**Hand-over after the visit to the press and body shops**

The customer is a carmaker group that buys for several plants under one framework contract. It needs a floor-standing six-axis robot arm to move castings, pressings and whole body sections between stations. Two men and a hoist do this today, and it sets the pace of the line. We expect 400 arms a year.

**What it must do**
- Carry 340 kg, centred up to 360 mm ahead of the tool face, at 2.8 m reach to the wrist centre.
- Serve stations all round the foot with no dead sector, and lay a part down behind itself without turning.
- Move the three main axes at 50°/s or more and the wrist axes at 90°/s or more.
- Repeat within 0.3 mm.
- Last 1.5 million full swings of the shoulder.

**What it must fit**
- The plants' floor plates: eight M24 bolts on an 800 mm circle, in pairs 15° apart about the diagonals.
- A floor area of 1,300 × 950 mm for the foot, connectors included.
- The shop cranes: 2,700 kg at most, without load.
- Tools to ISO 9409-1, 200 mm circle, M16.
- The existing control cabinet, which stands apart and gives 400 V motor supply and 24 V. One power and one signal connector at the foot.

**Surroundings**
- Oil mist, scale and hosing down: IP67 for electronics and gearing.
- Sheet edges catch loose cables, so none may trail along the outside of the arm.
- If someone is trapped, any single joint must be freed from the foot.
- Plant fitters do the repairs. Stored energy must be made safe before a unit comes out.

**Money and our shop**
The works cost should stay under €60,000 without the cabinet. We are an iron foundry with a machine shop. We can hob gear teeth but not grind them after hardening, and placing bores closer than 0.1 mm takes our best work.

## Design

**What 340 kg asks of each joint**

The load weighs 340 × 9.81 = 3,335 N. With the tool 250 mm ahead of the wrist centre and the load 360 mm ahead of that, it acts 610 mm from axis 5. That is 2.0 kNm on axis 5, and as much on axis 4 with the wrist bent square.

Reach is split into 410 mm from the turning axis to the shoulder, 1,075 mm to the elbow, and a forearm of 1,306 mm set 165 mm above the elbow. The last two give √(1,306² + 165²) = 1,316 mm, so the total is 2,801 mm with the arm level, and 2,797 mm at the shoulder's limit of 85°. Stretched out, the load hangs 1.92 m from the elbow and 3.0 m from the shoulder: 6.4 and 10.0 kNm. With the arm's own weight I estimate 9.5 kNm at the elbow and 21 kNm at the shoulder.

**An open chain, so that it can bend over backward**

A parallel link would let the elbow motor sit at the shoulder, but it blocks the arm from folding back. I leave it out and put motor 3 on the elbow housing. The elbow then turns from −180° to +60°, and the forearm can point level to the rear.

**Holding up the shoulder**

A motor alone would need 21,000 / 297 = 71 N m all the time, before losses. The 15 kW servo gives 48. A counterweight 0.5 m behind the axis would need 10,600 / (9.81 × 0.5) = 2,160 kg to match the help I want, which breaks the crane limit. A spring balancer does it for about 275 kg.

Its eye sits 150 mm from axis 2, in line with its trunnions when the arm is upright. Leaning either way draws the rod out, by 151 mm at 85° forward. Two nested coils of 36 and 29 mm wire have rates of 101 and 87 N/mm, and pull with 43 kN upright and 71 kN at full stroke. At 85° the lever is 149 mm, so they carry 71 × 0.149 = 10.6 kNm. I estimate that at most 11.8 kNm is left for a reducer rated at 12. That margin is thin.

Soft, strongly preloaded springs keep the stress swing small. The outer coil works up to 8 × 41,800 × 268 / (π × 36³) × 1.19 = 728 MPa. The spring maker must confirm its life.

**An arm held on both sides**

The balancer pulls 190 mm to the side of the shoulder reducer's mounting face. Held on one side, the arm would put 71 × 0.19 = 13.5 kNm of tilt on that reducer. So the frame has two cheeks: the reducer on the left and a spherical roller bearing, 50 × 110 × 45, on the right. That bearing tolerates bores slightly out of line, which our machines cannot avoid.

**Iron castings**

Base, frame, lower arm, elbow housing, forearm and wrist bodies are ductile iron, cast in sand. Welded plate would need many shaped panels, long welds and stress relief. Cast aluminium has less than half the stiffness. At 400 a year patterns pay, and the foundry is ours, which serves the cost aim. The price is draft, cores and machining stock of about 4 mm. The hollow covers are aluminium, and flat plates are laser-cut steel.

The forearm shows what governs: just behind its front bearing, where it is 150 mm outside and 116 inside, the load bends it with 5.3 kNm on 213,000 mm³, or 25 MPa, against some 120 that notched ductile iron endures. Stiffness sets the section, not strength.

**Five bought reducers and gears of our own**

Cycloidal reducers with built-in main bearings drive axes 1, 2, 3, 5 and 6. Those of axes 1 and 3 are hollow, for the cables.

- Axis 1: 127/17 × 31 = 232:1. At 75°/s the motor runs at 2,900 rpm, and 36 N m gives 8.3 kNm before losses, for 7 rated.
- Axis 2: 297:1, 60°/s at 2,970 rpm, 14.3 kNm before losses.
- Axis 3: 83/17 × 61 = 298:1, with the same motor. The reducer is rated at 10.5 kNm against 9.5. There is no room for a case above 444 mm, and the supplier must confirm that rating for a hollow unit.
- Axis 5: 4 × 45 = 180:1, 100°/s at 3,000 rpm, 2.75 kNm rated against 2.0 from the load.
- Axis 6: 129:1. At the motor's rated 3,000 rpm it turns at 140°/s. Its top speed of 160°/s needs 3,440 rpm.

Axis 4 could have a sixth reducer. To save its price, we cut three spur stages ourselves: 96/20 × 64/14 × 56/14 = 88:1, for 2.9 kNm. Teeth that cannot be ground after hardening need backlash, so the main shaft runs in two eccentric cups, which set the last mesh to 0.08 mm. About 4 minutes of arc of play remain.

The forearm runs in two taper roller bearings 382 mm apart. The load puts 3.34 × 2,084 / 382 = 18 kN on the front one, which is rated at 295.

**A full circle with a real end stop**

A fixed stop has width, and would cost a few degrees of the circle. A pin that hangs from the frame and swings 42° either way gives the full ±180°. At the drive's peak of 17 kNm it bears 17 / 0.325 / cos 42° = 70 kN. A run into it at 75°/s brings ½ × 340 × (3.41 × 1.31)² = 3.4 kJ from the load alone. Whether the pin stands that or needs a buffer must be worked out. Polyurethane buffers end axes 2, 3 and 5.

**Cables inside, electronics in the foot**

The harness rises through reducer 1, crosses the frame, enters the lower arm through the slot that also takes the balancer's eye, and passes through reducer 3. The wrist's cables part at a plug bracket and run through the hollow forearm, where they twist. Power runs as loose cores in hoses, which bear twist better than a jacketed cable. Clips, glands and a grommet hold the harness on both sides of axes 1 to 4.

A hood at the rear of the base holds the measuring board, its battery and the brake release board with six buttons. Foam cords, boots and a grommet on a potted harness seal it. A separate box would take more floor.

**Assembly and service**

Reducer 1 joins frame and base. The lower arm goes in with balancer and reducer 2 attached, then the support shaft and trunnion blocks follow. The elbow with its gear train is built on the bench, as is the wrist. The wrist brings its own harness, which is drawn through the forearm as it goes on. The main harness follows, then the panel and the remaining covers close.

Four M16 jacking screws through the balancer's rear plate hold the piston, so the spring force is off the eye before its shaft is drawn. For that the arm must be slung at least 75° forward.

**Check against the brief**

- Load and reach: reach met as rounded, with 2,797 mm at the shoulder's limit. 340 kg rests on the thin margins of axes 2 and 3, to be tested.
- All round and behind: met, ±180° on axis 1 and −180° on axis 3.
- Speed: met, with 75, 60 and 60°/s, then 100, 100 and, at rated motor speed, 140°/s.
- Repeatability of 0.3 mm: missed if the load's moment changes sign on axis 4, whose play is 0.7 mm at 610 mm. This is the price of making our own gears. Axis 4 must have a bought hollow reducer with at most 1 minute of arc of play, or 0.18 mm. Whether one fits behind the elbow, in place of the gear case, is still to be drawn. Axis 1 adds 0.24 / 190.5 / 31 × 2,800 = 0.11 mm from its motor's mesh, and more from its reducer, whose play the supplier must state. As 1 minute of arc there is already 0.8 mm, axis 1 must always come to a taught point from the same side; the whole arm is then to be tested.
- 1.5 million swings: to be tested, as the springs work close to their fatigue limit. Their maker must first work out the life at 463 to 728 MPa in the outer coil and some 390 to 720 in the inner, with rust, as hosing can wet them.
- Floor bolts and tool face: met, with eight holes on 800 mm, 7.5° either side of the diagonals, and twelve M16 threads on 200 mm.
- Floor area: met over the sockets, at 1,154 × 833 mm. Whether the plugs and their cables keep within the other 117 mm isn't shown; they must be chosen for it.
- Mass: met, 2,425 kg, which leaves 275 kg for the axis 4 reducer and the covers.
- Supply: met, with 400 V motors and one power and one signal connector.
- IP67: to be tested on board room, gear cases and wrist. The base's well, the lower arm and the balancer are not sealed. The motors must be ordered to IP67, which their specification doesn't say yet.
- Cables: missed. They run inside along lower arm and forearm, but loops to the motors and between the links stay exposed on the frame and round the elbow. Sheet-steel covers must go over those at the motors and the elbow, and their clearance from the moving links has to be worked out. The loop at the shoulder moves in the lower arm's slot, where no cover fits, so it wears a cut-proof woven aramid sleeve from clip to clip, which is wrapped round its hose once the harness is drawn in.
- Freeing a joint: met, with six buttons at the foot. They need the cabinet's 24 V, and in a power cut someone would stay trapped. So each arm comes with a battery box of 24 V and 2 Ah, sealed to IP67, which is kept charged beside the foot. Its plug takes the place of the cabinet's in the power socket and feeds only the buttons, through contacts 21 and 22. One brake draws 0.8 A at most, so the box lasts 2.5 hours. The cabinet must be locked off before its plug is drawn, as the supply may come back. With or without the box, the arm must be slung or propped, and tied down, before a button is pressed. A freed elbow or loaded shoulder falls, but the springs can drive an empty one up: at 85° with the forearm upright they give 10.6 kNm against 21 − 10.0 − (9.5 − 6.4) = 7.9.
- Stored energy: met for the springs by the jacking screws, at 71 / 4 = 18 kN each of the 91 that an M16 of class 8.8 bears. They must also be set before motor 2 comes out with its brake. A raised arm must be slung from a crane.
- 400 a year under €60,000: not costed, which must be done before release. Iron castings and the balancer in place of a larger drive serve it; the sixth reducer takes back what our own axis 4 gears saved. Some casting edges still need a hand scraper, and several bores need our most careful work.

The model that follows still lacks the axis 4 reducer, the cable covers, the aramid sleeve, the battery box and the jacking screws, for which it has only the threads. Release waits for all of them. Only 200 / (9.81 × 1.075) = 19 kg more at the elbow would bring axis 2 to its rated 12 kNm, and my estimate of 11.8 is not that exact. The sum must be done again with the weights of reducer and covers; above 12 kNm, axis 2 needs a larger reducer.

design.py (build123d, millimetres) builds the pieces and their assembly, and ends with product, the parts list, where each made piece names the folder of its shop programs. Its other words: bodies: what moves as one, the first standing still; joins: how the copies of a body hold; joints: a tree, each at 0 in the pose drawn; stops: copies that meet at the end of a range; loops: pins that close a linkage; couples: gears, screws, belts and cables; springs: their two ends; order: each copy with the way it comes from, and how far; show: about six seconds of the product at work; stands: false if it is held, hung or bolted down; mounted: what a wall, door or bench holds; yearly: how many are made in a year; spec: the ratings, loads, sizes and flows of such a product; drives: what moves each axis; tools: tool points with their payload; harnesses: wires and cables with their ends, holds and runs, cut to length; tolerances: datums, sizes and fits that matter, by piece. Part 1 of 5:

FILE: design.py
"""Six-axis industrial robot for 340 kg at 2.8 m, with a spring balancer on the shoulder."""

import math
from functools import cache
from typing import NamedTuple

from build123d import *


def polar(r, angle, centre=(0, 0)):
    return centre[0] + r * math.cos(math.radians(angle)), centre[1] + r * math.sin(math.radians(angle))


def ring(r, count, start=0, centre=(0, 0)):
    return [polar(r, start + 360 * k / count, centre) for k in range(count)]


def corners(a, b, centre=(0, 0)):
    return [(centre[0] + i * a / 2, centre[1] + j * b / 2) for i, j in ((-1, -1), (1, -1), (1, 1), (-1, 1))]


def shifted(places, by):
    return [(a + by[0], b + by[1]) for a, b in places]


def box(a0, a1, b0, b1, r=0):
    """A rectangle as an outline. An outline lists corners (a, b) and circles (a, b, r) anticlockwise; r < 0 is a hollow."""
    return [(a0 + r, b0 + r, r), (a1 - r, b0 + r, r), (a1 - r, b1 - r, r), (a0 + r, b1 - r, r)]


def centred(a, b, r=0, at=(0, 0)):
    return box(at[0] - a / 2, at[0] + a / 2, at[1] - b / 2, at[1] + b / 2, r)


def octagon(across, bevel):
    h, k = across / 2, across / 2 - bevel
    return [(h, -k), (h, k), (k, h), (-k, h), (-h, k), (-h, -k), (-k, -h), (k, -h)]


def sector(r0, r1, first, last, centre=(0, 0)):
    steps = max(round((last - first) / 20), 1)
    angles = [first + (last - first) * k / steps for k in range(steps + 1)]
    return [polar(r1, a, centre) for a in angles] + [polar(r0, a, centre) for a in angles[::-1]]


def heading(a, b):
    return math.degrees(math.atan2(b[1] - a[1], b[0] - a[0]))


def swung(places, at, turn):
    return [polar(math.hypot(*p), turn + heading((0, 0), p), at) for p in places]


def apex(a, b, from_a, from_b):
    """The third corner of a triangle, on the right of the line from a to b."""
    d = math.dist(a, b)
    return polar(from_a, heading(a, b) - math.degrees(math.acos((from_a**2 + d**2 - from_b**2) / (2 * from_a * d))), a)


def beside(buffer, places, centre=(0, 0)):
    """Places (outward, ahead) from the middle of a buffer, which lies at a radius and an angle and points anticlockwise (1) or clockwise (-1)."""
    r, angle, hand = buffer
    return [polar(ahead, angle + 90 * hand, polar(r + outward, angle, centre)) for outward, ahead in places]


STOCK = 4  # on the machined faces of castings
DRAFT = math.tan(math.radians(2))  # of pieces that are moulded from a split pattern
END_DRAFT = math.tan(math.radians(1.1))  # of the end faces of those that lie in the parting
CORNER = 10  # in milled pockets
CHAMFER = 0.5  # on turned edges and hole mouths that a hand meets
TIGHT, SNUG = 0.02, 0.01  # on the diameter of bearing seats, and of shanks that a screw draws home
THROUGH = 20  # by which a cored room runs past the skin
# Backlash of a mesh on axes 1, 3 and 5, of the first two on axis 4, and of its last, which is set at assembly.
# Centres at their closest and wheels out of round from the quench take at most 0.21 of the first and 0.15 of the second
BACKLASH, ROLL_BACKLASH, SET_BACKLASH = 0.24, 0.18, 0.08
GROUND_THINNING = 0.03  # of the teeth of the reducers' input gears
GASKET = 0.5  # fibre sheet under covers
ORIGIN = (0, 0)
PITCH = {3: 0.5, 4: 0.7, 5: 0.8, 6: 1, 8: 1.25, 10: 1.5, 12: 1.75, 16: 2, 20: 2.5, 24: 3}
CLEAR = {3: 3.4, 4: 4.5, 5: 5.5, 6: 6.6, 8: 9, 10: 11, 12: 13.5, 16: 17.5, 20: 22}
CAP_HEAD = {3: (5.5, 2.5), 4: (7, 3), 5: (8.5, 4), 6: (10, 5), 8: (13, 6), 10: (16, 8), 12: (18, 10), 16: (24, 14), 20: (30, 17)}  # ISO 4762: across, key
BUTTON_HEAD = {5: (9.5, 2.75, 3), 6: (10.5, 3.3, 4), 10: (17.5, 5.5, 6)}  # ISO 7380: across, high, key


# Machined features. "up" is the way a face looks, "level" its place along that axis, "at" the places across it.
class Facing(NamedTuple):
    up: str
    level: float
    d: float
    inner: float = 0
    at: list = [(0, 0)]
    stock: float = STOCK


class Pad(NamedTuple):
    up: str
    level: float
    span: tuple
    stock: float = STOCK


class Rim(NamedTuple):
    up: str
    level: float
    shape: list
    width: float
    stock: float = STOCK


class Groove(NamedTuple):
    up: str
    level: float
    shape: list
    width: float
    depth: float


class Bore(NamedTuple):
    up: str
    level: float
    d: float
    depth: float
    before: float = 0  # the hole that is there already
    at: list = [(0, 0)]
    lead: float = 1


class Drilled(NamedTuple):
    up: str
    level: float
    d: float
    depth: float
    at: list = [(0, 0)]
    flat: bool = False
    above: float = 0  # by which a slanted or round face rises beside the hole
    lead: float = 0


class Tapped(NamedTuple):
    up: str
    level: float
    d: float
    depth: float
    at: list = [(0, 0)]
    fine: float = 0
    lead: float = 0

    @property
    def pitch(self):
        return self.fine or PITCH[self.d]

    @property
    def pilot(self):
        return Drilled(self.up, self.level, self.d - self.pitch, self.depth + 2.5 * self.pitch, self.at)


class Gear(NamedTuple):
    module: float
    teeth: int
    z0: float
    z1: float
    shift: float = 0  # of the profile, in modules
    thinned: float = BACKLASH / 2

    @property
    def r(self):
        return self.module * self.teeth / 2

    @property
    def tip(self):
        return self.r + (1 + self.shift) * self.module

    @property
    def root(self):
        return self.tip - 2.25 * self.module


class Key(NamedTuple):  # DIN 6885 A
    w: float
    h: float
    length: float
    shaft: float
    sunk: float
    count: int = 1

    @property
    def reach(self):
        return self.shaft / 2 - self.sunk + self.h + 0.3


# ---- Axes
SHOULDER = (410, 780)  # axis 2: ahead of axis 1, above the floor
ARM_LENGTH, ELBOW_RISE, FOREARM_LENGTH, FLANGE_REACH = 1075, 165, 1306, 250
POSE = {1: -7, 2: -27.5, 3: 9.5, 4: 9, 5: 50, 6: 0}  # from the zero pose: lower arm upright, forearm level
RANGE = {1: (-180, 180), 2: (-60, 85), 3: (-180, 60), 4: (-300, 300), 5: (-100, 100), 6: (-360, 360)}
PAYLOAD = 340
# Zero is found with a gauge pin through both links at axes 1 to 3, and by a pair of drilled marks at axes 4 to 6
GAUGE, MARK = 10, dict(d=3, depth=1.5, above=1)
BUFFER, BUFFER_STUD = (70, 80), (12, 20)  # the end stops of axes 2 and 3 give half their length
BUFFER_THREAD = Tapped("+Z", 0, BUFFER_STUD[0], BUFFER_STUD[1] + 4)

# ---- Motors: flange on z = 0, body above, sockets toward +x
MOTOR = dict(flange=180, bevel=12, grip=20, front=50, body=166, waist=32, stack=225, length=290, spigot=130, screw=12, holes=corners(152, 152), nose=50,
             key=Key(8, 7, 25, 30, 4), draw=(8, 80), seal=(134, 3), socket=(255, 25, 94), plug=("M23 6", 26))
ARM_MOTOR = dict(MOTOR, stack=285, length=350, socket=(315, 25, 94), plug=("M40 6", 40))
WRIST_MOTOR = dict(flange=130, bevel=11, grip=12, front=26, body=124, waist=33, stack=165, length=215, spigot=110, screw=8, holes=corners(102, 102), nose=32,
                   key=Key(5, 5, 25, 16, 3), draw=(5, 50), seal=(114, 3), socket=None, plug=("M17 7", 26))
FLANGE_MOTOR = dict(WRIST_MOTOR, stack=135, length=185, socket=(107, 15, 68))
MOTORS = {1: ("Motor", MOTOR), 2: ("Arm motor", ARM_MOTOR), 3: ("Arm motor", ARM_MOTOR), 4: ("Motor", MOTOR), 5: ("Wrist motor", WRIST_MOTOR),
          6: ("Flange motor", FLANGE_MOTOR)}
SPIGOT_HEIGHT, NOSE_HEIGHT, SHANK_DEPTH, END_SOCKET = 4, 12, 36, (18, 8)
PINION_KEY_AT, RING_GROOVE = 5.5, (4, 2.3)  # the O-ring's groove: wide, deep
PINION_SHOULDER, HOB_RUN_OUT = 3, 16  # a pinion smaller than its shank has a collar, with a relief for the hob

# ---- Cable fittings
CLIP_WIDTH, CLIP_BAND, CLIP_FOOT, CLIP_REACH = 16, 2, 3, 10
MAIN_BUNDLE, ARM_BUNDLE, BRANCH_BUNDLE, WRIST_BUNDLE, HAND_BUNDLE = 26, 21, 16, 13, 9
# Where a harness enters a sealed room, its cores are etched, spread and cast into a solid block of resin, which takes in the ends of the sleeves.
# No water creeps between the cores, and the grommet or gland closes on a smooth round: across and long
BASE_BLOCK, WRIST_BLOCK = (38, 50), (20, 40)
WRIST_GLAND = (32, WRIST_BLOCK[0], 38, 20)  # thread, bore, flats, high; it is split, and the plugs pass its hole
OIL_PLUG = [(0, -14), (10, -14), (10, 0), (12.5, 0), (12.5, 4), (0, 4)]  # DIN 908 M20x1.5

# ---- Base, on the floor
BASE_RIM = [(-650, 395), (160, 395), (162, 400), (208, 391), (254, 367), (298, 332), (343, 286), (397, 198), (424, 104), (432, 34)]
BASE_HALF, BASE_EDGE, BASE_DECK, DECK_SHARE = 395, 78, 100, 0.94
BASE_TOP, BASE_CEILING = 268, 222
BASE_NECK = [(0, 90), (368, 90), (368, 100), (219, 130), (222, 174), (229, 187), (229, 200), (240, 213), (243, BASE_TOP + STOCK), (0, BASE_TOP + STOCK)]
HOOD_SIDE = [(-670, 0), (-374, 0), (-374, 78), (-439, 179), (-717, 179)]
HOOD_MIDDLE, HOOD_BEVEL = [(-670, 0), (-356, 0), (-356, 78), (-433, 198), (-722, 198)], 19
HOOD_ROOM, BASE_WALL = [(-644, -20), (-395, -20), (-395, 74), (-458, 176), (-694, 176)], 22
RIDGE = [(-64, 90), (64, 90), (50, 146), (-50, 146)]
HUMP, HUMP_SPAN = [(-120, 90), (120, 90), (108, 170), (88, 194), (-88, 194), (-108, 170)], (-434, -360)
HUMP_ROOM = (-88, 88, 70, 168, 16)  # the hood's core hollows it
HUMP_RECESS, HUMP_RECESS_FLOOR = (-440, -380, -28, 28, 5), 187
RIDGE_ROOM, WELL_D, CABLE_WAY = (-355, 0, -40, 40, 122), 390, 120
TRANSIT_AT, TRANSIT_FACE, TRANSIT_D, TRANSIT_SEAL = (0, 66), -393, 60, (64, 36)  # where the harness leaves the hood
NOSE_PAD, NOSE_PAD_TOP, NOSE_BOSS, NOSE_BOSS_TOP = (300, 385, -50, 50), 118, (256, 292, -25, 25), 134
BOLT_PADS = [[(-380, 400), (-340, 210), (-277, 203), (-152, 308), (-124, 350), (-136, 400)], [(158, 410), (175, 312), (303, 196), (440, 196), (440, 410)]]
SOLE_ROOM, SOLE_ROOM_TOP = [(-335, -335, 30), (150, -215, 150), (62, 0, 335), (150, 215, 150), (-335, 335, 30)], 52
BASE_POCKETS, POCKET_D, POCKET_TOP = [(225, 380, -140, 140), (-105, 125, -355, 355), (-360, 0, -175, 175)], 610, 76
WELL_WALL, FLOOR_BOSS, BASE_RIB = 32, 72, 24
STOP_LUG = [(-205, 190), (-205, 264), (-240, 264), (-296, 295), (-296, 340), (-338, 340), (-338, 268)]  # it meets the swung pin a degree past the range
STOP_LUG_PLAN = [(-48, -338), (48, -338), (48, -306), (82, -205), (-82, -205), (-48, -306)]  # it widens toward the neck
FLOOR_HOLES = ring(400, 4, 37.5) + ring(400, 4, 52.5)  # for M24 floor bolts
FLOOR_BORES = Drilled("+Z", BASE_EDGE, 26, BASE_EDGE + 10, FLOOR_HOLES)
LIFTING_THREADS = Tapped("+Z", BASE_EDGE - 2, 24, 45, ring(400, 4, 45))  # for swivel eyes
LIFTING_SEATS = Facing("+Z", LIFTING_THREADS.level, 56, at=LIFTING_THREADS.at, stock=2)
TOOLING_HOLES = Drilled("+Z", BASE_EDGE, CLEAR[8], BASE_EDGE + 1, LIFTING_THREADS.at)  # they hold the base on the machine
BASE_GAUGE = Drilled("+Z", STOP_LUG[4][1], GAUGE, 15, [(0, -317)])
SLEEVE_AT, SLEEVE = [FLOOR_HOLES[0], FLOOR_HOLES[2]], (45, 25, 30)  # locating sleeves for fitted bolts DIN 609 M24: across, bore, long
LOCATING_SLEEVE = [(SLEEVE[1] / 2, 0), (22.535, 0), (22.535, SLEEVE[2] - 2), (21.5, SLEEVE[2]), (SLEEVE[1] / 2, SLEEVE[2])]
BASE_SCREWS = ring(160, 16)
BOTTOM_LEVEL, BOTTOM_THICK, BOTTOM_AT, BOTTOM_LEDGE = 10, 3, (-522, 0), (26, 23)  # the ledge: wide, high
BOTTOM_PLATE, BOTTOM_SEAL = centred(246, 738, 32, BOTTOM_AT), (208, 700, 13)
BOTTOM_SCREWS = shifted([(x, y) for x in (-113, 113) for y in range(-330, 331, 165)] + [(0, -359), (0, 359)], BOTTOM_AT)
PANEL_FACE, PANEL_AT, PANEL, PANEL_WINDOW = 398, (-552, 96), (230, 156, 6), (194, 124, 14)
PANEL_SCREWS = corners(212, 140)
PANEL_SEAL, CORD, CORD_GROOVE = (208, 138, 21), 4, (5, 2.7)
EARTH_STUD, EARTH_FACE, EARTH_LUG, EARTH_LUG_THICK = (-634, 102), 368, (-700, -623, 90, 114, 8), 22  # behind the window
BASE_CUTS = [
    Pad("-Z", 0, (-690, 450, -410, 410)), Facing("-Z", BASE_CEILING, 352, 100), Bore("-Z", 0, SLEEVE[0], SLEEVE[2], at=SLEEVE_AT),
    Rim("-Z", BOTTOM_LEVEL, BOTTOM_PLATE, BOTTOM_LEDGE[0]), Tapped("-Z", BOTTOM_LEVEL, 6, 16, BOTTOM_SCREWS),
    Groove("-Z", BOTTOM_LEVEL, centred(*BOTTOM_SEAL, BOTTOM_AT), *CORD_GROOVE),
    Facing("+Z", BASE_TOP, 496, 100), Bore("+Z", BASE_TOP, 220.1, 7, CABLE_WAY), Drilled("+Z", BASE_TOP, CLEAR[20], 48, BASE_SCREWS),
    Facing("+Z", BASE_EDGE - 2, 52, at=FLOOR_HOLES, stock=2),
    Pad("+Y", PANEL_FACE, (-680, -424, 5, 187)), Tapped("+Y", PANEL_FACE, 6, 15, shifted(PANEL_SCREWS, PANEL_AT)),
    Groove("+Y", PANEL_FACE, centred(*PANEL_SEAL, PANEL_AT), *CORD_GROOVE),
    Facing("+Y", EARTH_FACE, 26, at=[EARTH_STUD], stock=2), Tapped("+Y", EARTH_FACE, 6, 14, [EARTH_STUD])]

# ---- Connector panel: inner face on z = 0, y upward
POWER_SOCKET_AT, POWER_SOCKET, POWER_CUTOUT, POWER_SCREWS = (20, -2), (140, 43, 29), (112, 35), (130, 32)  # heavy-duty size 24B
POWER_INSERT, POWER_FLANGE, POWER_PINS = 22, 4, [(x, y) for x in range(-40, 41, 16) for y in (-12, -4, 4, 12)]
SIGNAL_SOCKET_AT, SIGNAL_SOCKET = (-74, -2), [(0, -14), (10, -14), (10, 0), (14, 0), (14, 5), (11.5, 5), (11.5, 26), (9.5, 26), (9.5, 12), (0, 12)]  # M23
BRAKE_BOARD_AT, BRAKE_BOARD, BRAKE_BOARD_HOLES = (0, 41), (180, 36), [(x, y) for x in (-84, 0, 84) for y in (-12, 12)]
BUTTONS, BUTTON = [(x, 6) for x in (-66, -42, -18, 18, 42, 66)], (12, 4, 7, 19)  # body across and high, cap across and high
BOOT_HOLE = 11
BUTTON_GUARD, GUARD_HOLE, BUTTON_GUARD_SCREWS = box(-90, 90, 33, 61, 4), 19, [(-83, 41), (83, 41)]  # as thick as the panel: only a fingertip gets in
BUTTON_BOOT = [(0, 7.3), (3.7, 7.3), (3.7, -1.5), (5.9, -1.5), (6.3, 0), (5.9, 0), (5.9, PANEL[2]), (8, PANEL[2]), (7.5, 7.5), (4.5, 8.5), (0, 8.5)]
MEASURING_BOARD_AT, MEASURING_BOARD, MEASURING_BOARD_HOLES = (0, 130), (160, 100), [(x, y) for x in (-75, 0, 75) for y in (-45, 45)]
BOARD_THICK, BOARD_HOLE, STANDOFF = 1.6, 3.2, 12
BUS_PLUG, BATTERY_PLUG, RESOLVER_PLUGS = (-62, -34), (-30, -38), [(x, 34) for x in range(-55, 56, 22)]
BRAKE_AMPS = {1: 0.8, 2: 0.8, 3: 0.8, 4: 0.8, 5: 0.5, 6: 0.5}
BUS_NETS = ["+24V", "GND", "BUS_A", "BUS_B", "PTC0", "PTC6"]
RESOLVER_NETS = {n: ["EXC1" if n < 4 else "EXC2", "GND", f"X{n}+", f"X{n}-", f"Y{n}+", f"Y{n}-", f"PTC{n - 1}", f"PTC{n}", "SCREEN"] for n in POSE}
TRAY, TRAY_LEVEL, TRAY_SCREWS = (176, 190, 32, 3), -59, [(-60, -37), (60, -37)]  # wide, deep, lip, thick
BATTERY_AT, BATTERY, BATTERY_LUG, BATTERY_SCREWS = (-35, 45), (56, 44, 18), 2, [(-34, 0), (34, 0)]
EARTH_AT = (0, -37)
BUTTON_GUARD_HOLES = [(GUARD_HOLE, shifted(BUTTONS, BRAKE_BOARD_AT)), (CLEAR[4], BUTTON_GUARD_SCREWS)]
PANEL_CUTS = [
    Tapped("+Z", PANEL[2], 4, 8, corners(*POWER_SCREWS, POWER_SOCKET_AT) + BUTTON_GUARD_SCREWS), Tapped("+Z", PANEL[2], 20, 10, [SIGNAL_SOCKET_AT], 1.5),
    Tapped("+Z", PANEL[2], 6, 9, TRAY_SCREWS + [EARTH_AT]),
    Tapped("+Z", PANEL[2], 3, 8, shifted(BRAKE_BOARD_HOLES, BRAKE_BOARD_AT))]
TRAY_CUTS = [Tapped("+Z", TRAY[3], 3, 4, shifted(MEASURING_BOARD_HOLES, MEASURING_BOARD_AT) + shifted(BATTERY_SCREWS, BATTERY_AT))]

# ---- Reducers, as (r, z) from the carrier's face
TURN_CARRIER = [(65, -6), (110, -6), (110, 0), (215, 0), (215, 40), (228, 40), (228, 95), (215, 95), (215, 134), (80, 134), (80, 60), (56, 60), (56, 6),
                (65, 6)]
TURN_CASE = [(200, 2), (238, 2), (290, 32), (290, 137), (251, 137), (251, 142), (246, 142), (246, 138), (100, 138), (100, 139.9), (80, 139.9), (80, 134),
             (200, 134)]
TURN_HEIGHT, TURN_GRIP, SCALLOP, TURN_DRAIN = 137, 40, 46, (285, (0, 50))
TURN_GEAR, TURN_RATIO = Gear(3, 127, 140, 168, thinned=GROUND_THINNING), 31
SHOULDER_CARRIER = [(26, -5), (65, -5), (65, 0), (170, 0), (170, 40), (158, 40), (158, 109), (170, 109), (170, 148), (20, 148), (20, 20), (26, 20)]
SHOULDER_CASE = [(150, 12), (190, 12), (190, 35), (228, 35), (228, 80), (185, 80), (185, 140), (177, 140), (177, 154), (0, 154), (0, 149), (150, 149)]
SHOULDER_INPUT, SHOULDER_RATIO = [(0, -203), (19.95, -203), (19.95, -75), (18, -75), (18, -NOSE_HEIGHT)], 297  # z from the motor's flange
ELBOW_CARRIER = [(50, -6), (90, -6), (90, 0), (186, 0), (186, 43), (160, 43), (160, 70), (172, 70), (172, 115), (160, 115), (160, 147), (60, 147), (60, 73),
                 (41, 73), (41, 4), (50, 4)]
ELBOW_CASE = [(150, 45), (192, 45), (192, 105), (222, 105), (222, 150), (192, 150), (192, 155), (184, 155), (184, 151), (80, 151), (80, 152.9), (60, 152.9),
              (60, 147), (150, 147)]
ELBOW_HEIGHT, ELBOW_GRIP = 150, 31
ELBOW_GEAR, ELBOW_RATIO = Gear(3, 83, 153, 181, thinned=GROUND_THINNING), 61
TURN_HUB, ELBOW_HUB = (159.9, 114, 79.9), (119.9, 84, 79.9)  # of the hollow input gears: across, bore, long
TILT_CARRIER = [(18, -5), (45, -5), (45, 0), (112, 0), (112, 35), (120, 35), (120, 75), (112, 75), (112, 95), (18, 95), (18, 85), (26, 85), (26, 70), (18, 70)]
TILT_CASE = [(100, 23), (135, 23), (135, 45), (162, 45), (162, 70), (135, 70), (135, 92), (100, 92)]
TILT_INPUT = [(0, 0), (17.95, 0), (17.95, 70.05), (25.9, 70.05), (25.9, 84.95), (17.95, 84.95), (17.95, 100), (14, 100), (14, 121), (0, 121)]
TILT_RATIO = 45
TILT_GRIP = 81
FLANGE_CARRIER = [(0, 5), (40, 5), (40, 0), (88, 0), (88, -30), (92, -30), (92, -60), (82, -60), (82, -90), (14, -90), (14, -20), (0, -20)]
FLANGE_CASE = [(70, -6), (104, -6), (104, -15), (120, -15), (120, -95), (95, -95), (95, -113), (55.05, -113), (55.05, -108), (22, -108), (22, -91), (70, -91)]
FLANGE_INPUT, FLANGE_RATIO = [(0, -91), (13.95, -91), (13.95, -NOSE_HEIGHT)], 129  # z from the motor's flange
FLANGE_PORTS = [("+Y", 115, (0, -45)), ("-Y", -115, (0, -45))]  # filler and drain of axis 6, between the case's screws
SHOULDER_GRIP, CASE_GRIP = 45, 25
CABLE_TUBE, ELBOW_TUBE, TUBE_TIGHT = (100, 110, 200), (70, 80, 214), 0.09  # bore, across, long; their press fit
PINION = Gear(3, 17, -68, -38, thinned=BACKLASH - GROUND_THINNING)

# ---- Frame, about axis 1
FRAME_SEAT, FRAME_FLOOR, PLATFORM_D = BASE_TOP + TURN_HEIGHT, 460, 586
FLOOR_SECTION, FLOOR_SPAN = [(-412, 410), (100, 410), (100, FRAME_FLOOR), (-437, FRAME_FLOOR), (-437, 435)], (-186, 232)
TONGUE, TONGUE_BOTTOM = [(200, -330), (300, -290), (400, -205), (452, -190), (452, 100), (200, 100)], 428
CHEEK_TOP = [(227, 834), (92, 802), (-64, 772), (-243, 756)]
RIGHT_CHEEK = [(-268, 521), (-243, 521), (-199, 507), (-186, 440), (232, 440), (300, 462), (401, 520), (400, 655, 110), (402, 792, 108), *CHEEK_TOP,
               (-268, 756)]
RIGHT_PANEL = [(-243, 521), (-199, 507), (-186, 452), (227, 460), (227, 676), (270, 760, 62), (227, 822), *CHEEK_TOP]
CHEEK_BEVEL, CHEEK_BEVEL_DEPTH = [(180, 440), (232, 440), (300, 462), (401, 520), (464, 566), (494, 598), (508, 640)], 25  # under the cheek's front
CHEEK_KEEL = [(180, 410), (240, 414), (345, 452), (421, 508), (490, 562), (506, 598), (510, 640)]  # the far edge of that bevel
RIGHT_STEPS = [(227, -455), (250, -452), (272, -445), (295, -437), (295, -430), (227, -430)]
RIGHT_STEP_OUTLINE = [(227, 460), (295, 466), (295, 862), (227, 833)]
RIGHT_TAIL = [(-268, -449), (-243, -455), (-243, -430), (-268, -430)]
RIGHT_INNER, RIGHT_WALL, RIGHT_FACE, SUPPORT_BOSS = -396, -437, -455, 136
LEFT_CHEEK = [(-120, 420), (300, 420), (440, 432), (600, 560), (410, 780), (135, 885), (10, 940, -118), (-100, 812), (-120, 800)]
LEFT_TAIL, LEFT_TAIL_SPAN = [(-268, -28), (-215, -28), (-110, 60), (-110, 115), (-135, 115), (-240, 32), (-268, 32)], (440, 764)
LEFT_INNER, LEFT_OUTER, DOME_FACE = 60, 115, 138
SHOULDER_DOME = [(0, LEFT_INNER - STOCK), (178, LEFT_INNER - STOCK), (178, LEFT_INNER + 2), (295, LEFT_INNER + 2), (292, 100), (268, 116),
                 (215, DOME_FACE + STOCK), (182, DOME_FACE + STOCK), (178, LEFT_OUTER + STOCK), (0, LEFT_OUTER + STOCK)]
SHOULDER_STOP = {-24: sector(234, 292, 177.3, 189.5, SHOULDER), 48: sector(238, 290, 168, 198, SHOULDER)}  # block and plinth, by their faces
DOME_PAD, DOME_PAD_FACE = (330, 444, 440, 516, 12), 48  # it thickens the cheek's foot, through which the dome is fed as it freezes
CHEEK_END, TRUNNION, BALANCER_Y, BLOCK_SCREW_PITCH = -268, (-372, 648), -210, 180
BLOCK_WIDTH, BLOCK_GAP = 58, 182
BLOCK_SCREWS = corners(2 * BLOCK_GAP + BLOCK_WIDTH, BLOCK_SCREW_PITCH, (BALANCER_Y, TRUNNION[1]))
MOTOR_1, MOTOR_1_SEAT = (0, TURN_GEAR.r + PINION.r), 475
MOTOR_1_PLINTH, MOTOR_1_PAD, PINION_WAY = (190, 186), (-92, 92, 133, 306, 12), 64
GEAR_ROOM_D, GEAR_ROOM_TOP, TUBE_SEAT, TUBE_BOSS = 400, 440, 15, 132
TUBE_CORE, SUPPORT_CORE, SPIGOT_CORE = 96, 58, 122  # holes as cast
FRAME_SCREWS, SHOULDER_SCREWS, RING_SCREWS = ring(270, 16, 11.25), ring(145, 16, 11.25), ring(197, 4, 45)
RING_COVER = (420, 3, 3)  # across, thick, clear of the motor
FLOOR_PAD, FLOOR_PAD_D, FRAME_CLIP, BRANCH_WAY = 466, 52, (170, 205), (170, 510, 60)
BRACKET = dict(foot=64, width=44, height=100, thick=4, holes=[(50, -12), (50, 12)], clip=85, eyes=[(CLEAR[6], [(0, 85)])])
TALL_BRACKET = dict(BRACKET, height=150, clip=136, eyes=[(CLEAR[6], [(0, 136)])])  # these grip the harness on axes 1 and 3, far from its bend
FRAME_BRACKETS = [((-MAIN_BUNDLE / 2 - CLIP_BAND, -10), 180), ((420, BALANCER_Y + ARM_BUNDLE / 2 + CLIP_BAND), 90)]  # place and turn
BRACKET_SCREWS = [p for place in FRAME_BRACKETS for p in swung(BRACKET["holes"], *place)]
# The swinging stop pin of axis 1 meets the lug 114 from its pivot, and a shoulder backs it to 60. It bears the 70 kN of the drive's peak torque.
PIN_FACE, PIN_PIVOT, PIN_SWING, PIVOT_D, PIVOT_SUNK = 312, (0, 445), 42, 32, 14
STOP_PIN, STOP_PIN_THICK = [(0, 0, 30), (0, -170, 30)], 25
STOP_PIN_CUTS = [Drilled("+Z", STOP_PIN_THICK, PIVOT_D + 0.5, STOP_PIN_THICK + 10)]
PIVOT_SCREW = [(0, -28), (12, -28), (12, 0), (15.98, 0), (15.98, 40), (22.5, 40), (22.5, 58), (0, 58)]
PIN_WALL, PIN_BOSS, PIN_COVE = (-136, 136, 216, 309), 44, 3  # the wall that carries both shoulders; the cove at their roots
PIN_FLANK = [polar(reach, PIN_SWING - 90, polar(STOP_PIN[0][2] + PIN_COVE, PIN_SWING, PIN_PIVOT)) for reach in (0, 60)]  # at the end of its swing
PIN_SHOULDER = [*PIN_FLANK, *((128, z) for _, z in PIN_FLANK[::-1])]  # the centres of its round corners
FRAME_PLUG, SHOULDER_PLUGS, OIL_WAY = (-140, -110), ring(110, 2, 90), 10
FLOOR_PADS = [polar(BRACKET["holes"][0][0], turn, at) for at, turn in FRAME_BRACKETS] + [FRAME_PLUG, FRAME_CLIP]
HUB_GAUGE_AT = polar(266, 92)
FLOOR_GAUGE, DOME_GAUGE = Drilled("-Z", FLOOR_SECTION[0][1], GAUGE, 52, BASE_GAUGE.at), Drilled("+Y", 108, GAUGE, 48, shifted([HUB_GAUGE_AT], SHOULDER))
SUPPORT_GROOVE, SUPPORT_LOCK_LENGTH = (29, 33.5, 44.5), 25  # a set screw from the cheek's front edge keeps the support shaft in
SUPPORT_LOCK_AT = (RIGHT_FACE + sum(SUPPORT_GROOVE[1:]) / 2, SHOULDER[1])
SUPPORT_LOCK = [Drilled("+X", 510, 12, 40, [SUPPORT_LOCK_AT]), Tapped("+X", 470, 10, 32, [SUPPORT_LOCK_AT])]
FRAME_CUTS = [
    Facing("-Z", FRAME_SEAT, 596, 380), Bore("-Z", FRAME_SEAT, 502.1, 6, GEAR_ROOM_D), Facing("-Z", GEAR_ROOM_TOP, 140, 70),
    Bore("-Z", GEAR_ROOM_TOP, CABLE_TUBE[1] - TUBE_TIGHT, TUBE_SEAT, TUBE_CORE),
    Tapped("-Z", FRAME_SEAT, 20, 35, FRAME_SCREWS),
    Pad("+Z", MOTOR_1_SEAT, (-104, 104, 132, 326)), Bore("+Z", MOTOR_1_SEAT, 130.05, 6, PINION_WAY, [MOTOR_1]),
    Tapped("+Z", MOTOR_1_SEAT, 12, 18, shifted(MOTOR["holes"], MOTOR_1)),
    Facing("+Z", FLOOR_PAD, 60, at=FLOOR_PADS), Tapped("+Z", FLOOR_PAD, 6, 16, BRACKET_SCREWS + [FRAME_CLIP]),
    Tapped("+Z", FLOOR_PAD, 20, 30, [FRAME_PLUG], 1.5),
    Facing("+Y", DOME_FACE, 460, 340, [SHOULDER]), Facing("+Y", LEFT_OUTER, 340, 100, [SHOULDER]), Bore("+Y", LEFT_OUTER, 130.05, 60, SPIGOT_CORE, [SHOULDER]),
    Drilled("+Y", LEFT_OUTER, CLEAR[20], 61, shifted(SHOULDER_SCREWS, SHOULDER)), Tapped("+Y", DOME_FACE, 6, 16, shifted(RING_SCREWS, SHOULDER)),
    Tapped("+Y", LEFT_OUTER, 12, 18, shifted(MOTOR["holes"], SHOULDER)),
    Tapped("+Y", LEFT_OUTER, 20, 17, shifted(SHOULDER_PLUGS, SHOULDER), 1.5), Drilled("+Y", LEFT_OUTER, OIL_WAY, 61, shifted(SHOULDER_PLUGS, SHOULDER)),
    Facing("+Y", PIN_FACE, PIN_BOSS + 4, at=[PIN_PIVOT]), Bore("+Y", PIN_FACE, PIVOT_D, PIVOT_SUNK, at=[PIN_PIVOT], lead=0.5),
    Tapped("+Y", PIN_FACE - PIVOT_SUNK, 24, 33, [PIN_PIVOT]), Facing("+Y", DOME_GAUGE.level, 26, at=DOME_GAUGE.at, stock=16),
    Facing("-Y", RIGHT_FACE, SUPPORT_BOSS + 6, 50, [SHOULDER]), Bore("-Y", RIGHT_FACE, 76.4, 8, SUPPORT_CORE, [SHOULDER], 0),
    Bore("-Y", RIGHT_FACE + 8, 66, 52, SUPPORT_CORE, [SHOULDER]),
    Pad("-X", CHEEK_END, (-470, -375, 505, 775)), Pad("-X", CHEEK_END, (-45, 50, 505, 780)), Tapped("-X", CHEEK_END, 16, 26, BLOCK_SCREWS)]
CARRIER_SEAT = Facing("-Y", LEFT_INNER, 364, 0, [SHOULDER])
SUPPORT_SHAFT = [(0, 0), (37, 0), (38, 1), (38, 8), (33.02, 8), (33.02, SUPPORT_GROOVE[1]), SUPPORT_GROOVE[:2], SUPPORT_GROOVE[::2], (33.02, SUPPORT_GROOVE[2]),
                 (33.02, 59), (31, 63), (31, 69), (24.995, 69), (24.995, 114), (23, 116), (0, 116)]  # the bearing floats on its end
SUPPORT_PULLER = Tapped("-Z", 0, 20, 40)  # under a flush plug
ROLLER_BEARING = (50, 110, 45)  # sealed spherical roller BS2-2310

# ---- Lower arm, from axis 2. Rows: z, rear, front, outer side, inner side, outer face's rear and front edge, depth of its bevels
ARM_ROWS = [(-100, -45, 70, -383, -110, -25, 45, 30), (-20, -86, 185, -383, -110, -66, 115, 60), (110, -86, 252, -383, -110, -62, 158, 80),
            (250, -84, 283, -397, -110, -54, 177, 85), (420, -116, 270, -468, -140, -76, 164, 85), (600, -174, 234, -508, -205, -122, 130, 80),
            (743, -208, 226, -520, -266, -152, 120, 72), (880, -238, 226, -520, -296 - STOCK - 2, -173, 121, 60)]
ARM_WALL, ARM_BEVEL = 12, 30
FOOT_WALLS = [(12, 12), (24, 24), (24, 28), (24, 16)]  # rear and front wall at the lowest rows, where they bridge the slot
ARM_CROWN = [(-240, 860), (228, 860), (60, 1010, 168), (0, 1085, 150), (-50, 1030, 186)]
ARM_CROWN_SIDE = [(-520, 880), (-478, 1020), (-386, 1165)]
HEAD_AT, HEAD_FACE, HEAD_FLOOR, HEAD_SEAT = (0, ARM_LENGTH), -385, -338, -300
ARM_HEAD = [(0, HEAD_FACE), (179, HEAD_FACE), (181, -342), (186, -338), (186, HEAD_SEAT + STOCK), (0, HEAD_SEAT + STOCK)]
ARM_RECESS = [(0, -540), (199, -540), (175, HEAD_FACE), (168, HEAD_FACE), (166, HEAD_FLOOR - STOCK), (0, HEAD_FLOOR - STOCK)]
ARM_RECESS_WALL = [(0, -540), (211, -540), (188, HEAD_FACE), (188, HEAD_SEAT), (0, HEAD_SEAT)]
ARM_CHANNEL, ARM_CHANNEL_SPAN = (-30, 30, 840, 1060), (-368, -318)
HUB_FACE, HUB_D = -20, 370
SUPPORT_FACE, SUPPORT_HUB, SUPPORT_HUB_DEPTH, SUPPORT_HUB_CORE = -385, 150, 55, 96
ARM_HUB = [(0, -125), (165, -125), (228, -95), (228, HUB_FACE + STOCK), (0, HUB_FACE + STOCK)]
HUB_ROOM = [(0, -109), (165, -109), (HUB_D / 2 - STOCK, -99), (HUB_D / 2 - STOCK, 0), (0, 0)]
HUB_LUGS, HUB_LUG_SPAN = [[polar(215, -95), polar(284, -78), polar(288, -54), polar(200, -50)], sector(200, 284, 84, 127)], (-85, -30)
HUB_GUSSET, HUB_GUSSET_SPAN = [(-135, 100), (-84, 100), (-84, 265), (-135, 315)], (-78, 0)  # it ties the arm's rear corner to the hub's rim
HUB_BUFFERS, HUB_BUFFER_Y, HEAD_BUFFERS, HEAD_BUFFER_Y = [(266, -74.6, -1), (266, 106.4, 1)], 8, [(250, -47, 1), (250, -126, -1)], -232
HUB_STOP, HEAD_STOP = [(-36, -40), (28, -40), (8, -94), (-54, -94)], [(-34, -40), (34, -40), (14, -110), (-54, -110)]  # behind a buffer
HEAD_STOP_FOOT = [(-80, 0), (50, 0), (40, -130), (-120, -130)]  # it ties the block to the head, inside the wall
HUB_STOP_FACE, HEAD_STOP_FACE, HEAD_GAUGE_AT = HUB_BUFFER_Y + BUFFER[0] / 2, HEAD_BUFFER_Y + BUFFER[0] / 2, polar(262, -64)
ARM_GAUGES = [Drilled("+Y", HUB_STOP_FACE, GAUGE, 15, [HUB_GAUGE_AT]), Drilled("+Y", HEAD_STOP_FACE, GAUGE, 15, shifted([HEAD_GAUGE_AT], HEAD_AT))]
EYE_AT, EYE_SLOT, EYE_GAP, EYE_LUG = (-148, -25), 80, 76, 36  # the slot as cast, and between its machined bosses
EYE_FACES = [Facing(up, BALANCER_Y + side * EYE_GAP / 2, 74, at=[EYE_AT]) for up, side in (("+Y", -1), ("-Y", 1))]
LUG_FACE = BALANCER_Y - EYE_SLOT / 2 - EYE_LUG
EYE_LUG_OUTLINE, EYE_BOSS, EYE_CORE, SECURING_R = [(*EYE_AT, 60), (-40, -90), (-40, 108), (-80, 108)], 98, 38, 36
EYE_TURN = heading(ORIGIN, EYE_AT)
SECURING_AT = polar(SECURING_R, EYE_TURN, EYE_AT)
SLOT_OUTLINE = [(-240, -120), (270, -120), (270, 103), (0, 130), (-240, 130)]
SLOT_WEB, SLOT_WEB_THICK = [(-100, -110), (60, -110), (60, 100), (-100, 340)], 14  # both webs run out on the rear wall, well above the slot
HUB_WEB = (-100, -52, -55, 20)  # the rear wall is thick between the right lug and the support hub, which it feeds
SLOT_LIPS, SLOT_LIP = [(-74, 130), (236, 106)], 32  # the slot ends in two arches, whose lips are round for the harness
ARM_BOSSES, ARM_BOSS, ARM_BOSS_INSIDE = {-530: [(-56, 772), (93, 772)], -502: [(-56, 480), (93, 480)]}, (48, 60), (30, 38)
GUARD_AT, GUARD_FACE, GUARD, GUARD_WINDOW = (90, 400), -100, (180, 130, 6), (136, 100)
GUARD_SCREWS, GUARD_BRACKET = [(-79, 0), (79, 0)], ((25, 15), 210)  # its clip leans, so the harness always bows away from the slot's front lip
GUARD_CUTS = [Tapped("+Z", GUARD[2], 6, 9, swung(BRACKET["holes"], *GUARD_BRACKET))]
HEAD_CLIP, HEAD_EARTH = (-39, 972), (62, 1005)  # under the elbow cover: a clip holds the harness clear of the channel, and a screw earths the arm
HUB_SCREWS, HEAD_SCREWS = ring(208, 24, 7.5), ring(145, 18, -90)[1:]
ARM_CUTS = [
    Facing("+Y", HUB_FACE, 460, 350), Bore("+Y", HUB_FACE, HUB_D + 0.1, 62, HUB_D - 2 * STOCK), Tapped("+Y", HUB_FACE, 16, 30, HUB_SCREWS),
    Facing("+Y", HEAD_SEAT, 384, 100, [HEAD_AT]), Bore("+Y", HEAD_SEAT, 180.1, 7, CABLE_WAY, [HEAD_AT]),
    Pad("+Y", GUARD_FACE, (-12, 192, 323, 477)), Tapped("+Y", GUARD_FACE, 6, 16, shifted(GUARD_SCREWS, GUARD_AT)),
    Bore("-Y", HEAD_FACE, 344, 14, 332, [HEAD_AT], 1.5), Facing("-Y", HEAD_FLOOR, 320, 100, [HEAD_AT]),
    Drilled("-Y", HEAD_FLOOR, CLEAR[16], 40, shifted(HEAD_SCREWS, HEAD_AT)), Tapped("-Y", HEAD_FLOOR, 6, 16, [HEAD_CLIP, HEAD_EARTH]),
    Facing("-Y", SUPPORT_FACE, 156, 90), Bore("-Y", SUPPORT_FACE, ROLLER_BEARING[1] - TIGHT, ROLLER_BEARING[2], SUPPORT_HUB_CORE),
    Facing("-Y", LUG_FACE, 104, 30, [EYE_AT]), Drilled("-Y", LUG_FACE, 44.5, 150, [EYE_AT], True),
    Bore("-Y", LUG_FACE, 45.05, 144, 44.5, [EYE_AT]), Tapped("-Y", LUG_FACE, 8, 20, [SECURING_AT]),
    *[cut for y, at in ARM_BOSSES.items() for cut in (Facing("-Y", y, 52, at=at), Tapped("-Y", y, 10, 19, at))]]
ELBOW_COVER = [(0, 0), (171.8, 0), (171.8, -4), (168.5, -4), (168.5, -9.4), (171.8, -9.4), (171.8, -14), (160, -14), (158, -6), (0, -6)]
COVER_RING = (337, 4)  # bore and cord of the greased O-ring that holds the cover
COVER_JACKS, JACK_BOSS = Tapped("+Z", 0, 8, 17, ring(145, 2)), 22  # two screws in place of their plugs press the cover off the recess's floor
EYE_SHAFT = [(0, 8), (43, 8), (44, 7), (44, 0), (22.51, 0), (22.51, -138), (20.5, -142), (0, -142)]
EYE_SHAFT_CUTS = [Tapped("+Z", 8, 20, 40), Drilled("+Z", 8, CLEAR[8], 9, [(SECURING_R, 0)])]  # M20 pulling thread
# The head has a flat toward axis 2. With the arm slung 75 degrees forward or more, the shaft is drawn out over the edge of the right cheek
EYE_SHAFT_FLAT = Pad("-X", -23, (-55, 55, -12, 20), 21)
EYE_SPACER = [(23.1, -22), (24.4, -22), (25.01, -21), (25.01, 0), (32, 0), (32, 13.9), (30.5, 15.4), (23.5, 15.4), (22.5, 14.4),
              (22.5, -21)]  # its neck is pressed into the bearing

# ---- Balancer, along z from its trunnions
EYE_PLACE, *EYE_PATH = [polar(math.hypot(*EYE_AT), EYE_TURN - lean, SHOULDER) for lean in (POSE[2], *range(RANGE[2][0], RANGE[2][1] + 1))]
EYE_REACH, BALANCER_TILT = math.dist(TRUNNION, EYE_PLACE), heading(TRUNNION, EYE_PLACE)
BALANCER_REAR, BALANCER_FRONT, SPRING_SEAT = -154, 490, 460
OUTER_PILOT, INNER_PILOT = 114.5, 81.5  # radii of the steps that centre the springs
END_STOCK, COLLAR_CROWN = 6, 2  # the housing is parted through its axis and its trunnions; ends and flats fall away from there
BALANCER_SKIN = [(0, -146), (173, -146), (173, 472), (162, 482), (106, 487), (101, BALANCER_FRONT + 2 * STOCK), (0, BALANCER_FRONT + 2 * STOCK)]
BALANCER_ROOM = [(0, -200), (158, -200), (158, 435), (153.5, 445), (153.5, SPRING_SEAT), (INNER_PILOT, SPRING_SEAT), (INNER_PILOT - 2, 448), (61, 448),
                 (61, 520), (0, 520)]
BALANCER_COLLAR = [(BALANCER_REAR - END_STOCK, 195), (-146, 202), (-116, 204), (-98, 201), (-78, 174)]  # z, across the corners / 2
TRUNNION_D, TRUNNION_LENGTH, TRUNNION_COLLAR, TRUNNION_BOSS = 80, 45, 116, [(0, 0, 62), (-58, -120), (58, -120)]
REAR_SCREWS, GUIDE_SCREWS, CAP_SCREWS = ring(174, 8, 22.5), ring(84, 6), ring(76, 4, 45)
BALANCER_CUTS = [
    Facing("-Z", BALANCER_REAR, 420, 300, stock=END_STOCK), Tapped("-Z", BALANCER_REAR, 12, 24, REAR_SCREWS),
    Facing("+Z", BALANCER_FRONT, 216, 110, stock=END_STOCK), Bore("+Z", BALANCER_FRONT, 130, 45, 122), Tapped("+Z", BALANCER_FRONT, 10, 19, GUIDE_SCREWS),
    *[Facing(up, s * (BLOCK_GAP - 1), 128, TRUNNION_D - 0.06, stock=TRUNNION_LENGTH) for up, s in (("+Y", 1), ("-Y", -1))]]
COLLAR_HOLES = Drilled("-Z", BALANCER_REAR, CLEAR[6], 82, ring(187, 4, 45))  # tooling holes
REAR_PLATE, REAR_PLATE_THICK, REAR_PLATE_HOLE = [(*p, 15) for p in REAR_SCREWS], 20, 90
REAR_PLATE_CUTS = [Drilled("+Z", REAR_PLATE_THICK, CLEAR[12], REAR_PLATE_THICK + 1, REAR_SCREWS), Tapped("+Z", REAR_PLATE_THICK, 6, 23, CAP_SCREWS),
                   Tapped("+Z", REAR_PLATE_THICK, 16, REAR_PLATE_THICK + 4, ring(73, 4))]  # jacking screws hold the piston for fitting and service
CAP_FLANGE, GUIDE_FLANGE, WIPER_SEAT = 4, 25, 8
BALANCER_CAP_CUTS = [Drilled("-Z", 0, CLEAR[6], CAP_FLANGE + 1, CAP_SCREWS)]
GUIDE_TUBE_CUTS = [Drilled("+Z", GUIDE_FLANGE, CLEAR[10], GUIDE_FLANGE + 1, GUIDE_SCREWS)]
BALANCER_CAP = [(0, 54), (44, 54), (63, 42), (65, CAP_FLANGE), (85 - CHAMFER, CAP_FLANGE), (85, CAP_FLANGE - CHAMFER), (85, CHAMFER), (85 - CHAMFER, 0),
                (59, 0), (58, 39), (42, 49), (0, 49)]
EYE_NECK, ROD_LENGTH, ROD_D, ROD_THREAD = 125, 644, 65, (36, 3)
ROD = [(0, 0), (31.5, 0), (ROD_D / 2, 2), (ROD_D / 2, ROD_LENGTH - 3), (31.5, ROD_LENGTH), (15.8, ROD_LENGTH), (15.8, ROD_LENGTH + 6), (18, ROD_LENGTH + 6),
       (18, ROD_LENGTH + 47.5), (15.5, ROD_LENGTH + 50), (0, ROD_LENGTH + 50)]
PISTON_SCREWS = ring(20, 4, 45)
ROD_CUTS = [Tapped("-Z", 0, 12, 24, PISTON_SCREWS)]
PISTON_STEP = 10  # it centres the outer spring and seats the inner one
PISTON = [(0, -20), (86, -20), (146, -16), (145.5, 0), (OUTER_PILOT, 0), (OUTER_PILOT, 3), (OUTER_PILOT - 1, PISTON_STEP), (INNER_PILOT, PISTON_STEP),
          (INNER_PILOT, 13), (INNER_PILOT - 2, 30), (33.6, 30), (32.6, 29), (32.6, 0), (0, 0)]
PISTON_CUTS = [Drilled("-Z", -20, CLEAR[12], 21, PISTON_SCREWS)]
ROD_START = EYE_REACH - EYE_NECK - ROD_LENGTH
# The springs draw the rod in with 43 to 71 kN. They are of 52CrMoV4, coiled hot in opposite hands, ground at the ends, peened and preset;
OUTER_SPRING = dict(wire=36, outer=304, active_coils=8.5, free_length=850, fitted_length=SPRING_SEAT - ROD_START)
INNER_SPRING = dict(wire=29, outer=224, active_coils=10.75, free_length=760, fitted_length=SPRING_SEAT - ROD_START - PISTON_STEP)
EYE, EYE_WIDTH, EYE_HOLE = [(0, 0, 70), (2 - EYE_NECK, 25, 6), (2 - EYE_NECK, -25, 6)], 62, 100
EYE_CUTS = [Bore("+Z", EYE_WIDTH / 2, ROLLER_BEARING[1] - TIGHT, (EYE_WIDTH + ROLLER_BEARING[2]) / 2, EYE_HOLE), Pad("-X", -EYE_NECK, (-45, 45, -45, 45)),
            Bore("-X", -EYE_NECK, 33, 63, lead=1.5), Tapped("-X", -EYE_NECK, 36, 55, fine=3)]
GUIDE_END = -300  # a bush at each end of the tube guides the rod

GUIDE_TUBE = [(36, GUIDE_END), (46, GUIDE_END), (52, -45), (64.97, -32), (64.97, 0), (100, 0), (100, 22), (97, GUIDE_FLANGE), (41, GUIDE_FLANGE), (40, 24),
              (40, WIPER_SEAT), (35, WIPER_SEAT), (35, -52), (33.5, -52), (33.5, -62), (39, -68), (39, -224), (33.5, -230), (33.5, -240), (35, -240),
              (35, GUIDE_END + 1)]
GUIDE_BUSH, ROD_SEAL, TRUNNION_BUSH = (65.06, 70, 60), (65, 80, 10), (80, 85, 40)
BLOCK_FOOT = CHEEK_END - TRUNNION[0]
BLOCK = [(BLOCK_FOOT - 1, -102, 5), (BLOCK_FOOT - 1, 102, 5), (13, 102, 5), (4, 78, -4), (0, 0, 74), (4, -78, -4), (13, -102, 5)]
BLOCK_HOLES = [(s * BLOCK_SCREW_PITCH / 2, BLOCK_WIDTH / 2) for s in (-1, 1)]
BLOCK_CUTS = [Pad("-Z", 0, (-86, 120, -126, 126)), Bore("-Z", 0, 85, 47), Pad("+X", BLOCK_FOOT, (-126, 126, -12, 70)),
              Drilled("-X", 6, 25, 19, BLOCK_HOLES, True), Drilled("-X", 25, CLEAR[16], 80, BLOCK_HOLES)]

# ---- Elbow housing, from the forearm's axis above axis 3
AXIS_3, ELBOW_FACE, DISC_BACK, DISC_D = (0, -ELBOW_RISE), HEAD_SEAT + ELBOW_HEIGHT, -84, 472
BARREL = [(0, -180), (130, -180), (130, 202), (124, 206), (124, 258 + STOCK), (0, 258 + STOCK)]
BARREL_ROOM = [(0, -200), (88, -200), (88, -140), (100, -125), (100, 280), (0, 280)]
LEDGE = [(-190, -120), (-60, -120), (-60, 46), (-190, 42)]
SADDLE, SADDLE_SPANS = [(-90, -270), (95, -80), (0, 0), (-90, 0)], [(-168, -132), (132, 168)]  # they tie the barrel to the disc
TOP_PADS, TOP_PAD_FOOT, TOP_PAD_LEVEL = [(-122, -22, -66, 60), (61, 155, -66, 60)], 90, 138
TOP_RIDGE, TOP_RIDGE_SPAN = [(16, 110), (70, 100), (58, 135), (30, 135)], (-30, 70)  # it joins the pads along their left side
PAD_LEDGE, PAD_LEDGE_SPAN = (-170, -52, -82, 0, 10), (80, 118)  # under the rear pad and its ear
TOP_EARS, TOP_EAR_LEVEL = [(-168, -146, -60, 45), (168, 192, -30, 60)], 150
ELBOW_STOP, ELBOW_STOP_FACE = sector(229, 274, 24.3, 42.7, AXIS_3), -255
NOSE_BLOCK, NOSE_BLOCK_SPAN = [(30, 100), (30, 128), (-64, 128), (-92, 98), (-128, 40), (-100, 40)], (196, 244)
DISC_LUG, BARREL_RIB = (158, 190, -20, 18, 4), (268, (-8, 0), (-50, -16))  # the rib: across, centre, span
ELBOW_GAUGE, GAUGE_LUG = Drilled("-Y", ELBOW_FACE + 2, GAUGE, 30, shifted([HEAD_GAUGE_AT], AXIS_3)), (18, 28)  # the lug: radius, thick
ELBOW_PLUGS, ELBOW_PLUG_SEAT = shifted([(-95, -10), (95, -10)], AXIS_3), DISC_BACK - 1
MOTOR_3, MOTOR_3_SEAT = (0, -ELBOW_RISE - ELBOW_GEAR.r - PINION.r), -80
ELBOW_SEAT_D, ELBOW_ROOM_D, ELBOW_ROOM_FLOOR, MOTOR_PLINTH = 444, 268, -115, (184, 184)
# Axis 4: three spur stages, with z along the forearm and 4.0 minutes of arc of play in all
# The flanks of all gears are hobbed thin by their growth in the quench and are not ground after it
MAIN_WHEEL, MAIN_PINION = Gear(5, 56, -272, -222, -0.4, SET_BACKLASH / 2), Gear(5, 14, -273, -219, 0.4, SET_BACKLASH / 2)
SECOND_WHEEL, SECOND_PINION = Gear(3, 64, -219, -189, -0.4, ROLL_BACKLASH / 2), Gear(3, 14, -222, -188, 0.4, ROLL_BACKLASH / 2)
FIRST_WHEEL, FIRST_PINION = Gear(1.5, 96, -246, -224, 0, ROLL_BACKLASH / 2), Gear(1.5, 20, -89, -65, 0, ROLL_BACKLASH / 2)
MOTOR_4, MOTOR_4_SEAT, MOTOR_4_PAD = (224, 28), -158, (148, 316, -63, 119, 14)
MAIN_SHAFT_AT = polar(MAIN_WHEEL.r + MAIN_PINION.r, -46.5)
LAY_SHAFT_AT = apex(MAIN_SHAFT_AT, MOTOR_4, SECOND_WHEEL.r + SECOND_PINION.r, FIRST_WHEEL.r + FIRST_PINION.r)
MAIN_SHAFT = [(0, -295), (14, -295), (15.01, -294), (15.01, -278), (19, -278), (19, -273), (MAIN_PINION.tip, -273), (MAIN_PINION.tip, -219), (25.045, -219),
              (25.045, -190), (19, -186), (15.01, -186), (15.01, -170), (14, -169), (0, -169)]
LAY_SHAFT = [(0, -293), (9, -293), (10.01, -292), (10.01, -278), (13, -278), (13, -248), (14.025, -246), (14.025, -224), (17.5, -224), (17.5, -222),
             (SECOND_PINION.tip, -222), (SECOND_PINION.tip, -188), (13, -188), (13, -186), (10.01, -186), (10.01, -172), (9, -171), (0, -171)]
MAIN_KEY, SECOND_KEY, SMALL_KEY = Key(20, 12, 45, 135, 7.5, 4), Key(14, 9, 25, 50, 5.5), Key(8, 7, 18, 28, 4)
MAIN_TIGHT, TILT_TIGHT = 0.09, 0.04  # all wheels are shrunk on; fit and lock nut carry the main gear's peak torque, and its keys only back them up
MAIN_GEAR_CUTS = [Tapped("-Z", MAIN_WHEEL.z0, 16, 28, ring(108, 2, 45))]  # pulling threads
SHIM = 0.5  # nominal: each stack is chosen at assembly to preload its shaft's bearings
MAIN_SHIM, LAY_SHIM = (60, 74.9, SHIM), (37, 46.9, SHIM)  # DIN 988
COVER_DOWEL, DOWEL_DEPTH = [(0, 0), (4, 0), (5, 1), (5, 29), (4, 30), (0, 30)], 15
DIAMOND = [(3, 0), (0, 6), (-3, 0), (0, -6)]  # the second pin bears only across the line of the two
MAIN_SHAFT_BEARING, LAY_SHAFT_BEARING = (30, 62, 17.25), (20, 47, 15.25)  # taper roller 30206, 30204
# The main shaft runs in two eccentric cups. A pin wrench turns them through the plug holes until the last mesh has its play; set screws lock them
CUP_D, CUP_LENGTH, CUP_THROW, CUP_BOSS, CUP_LOCK = 75, 30, 0.3, (98, 46), (23, 58, 20)  # boss: across, deep; set screw: deep, its face, long
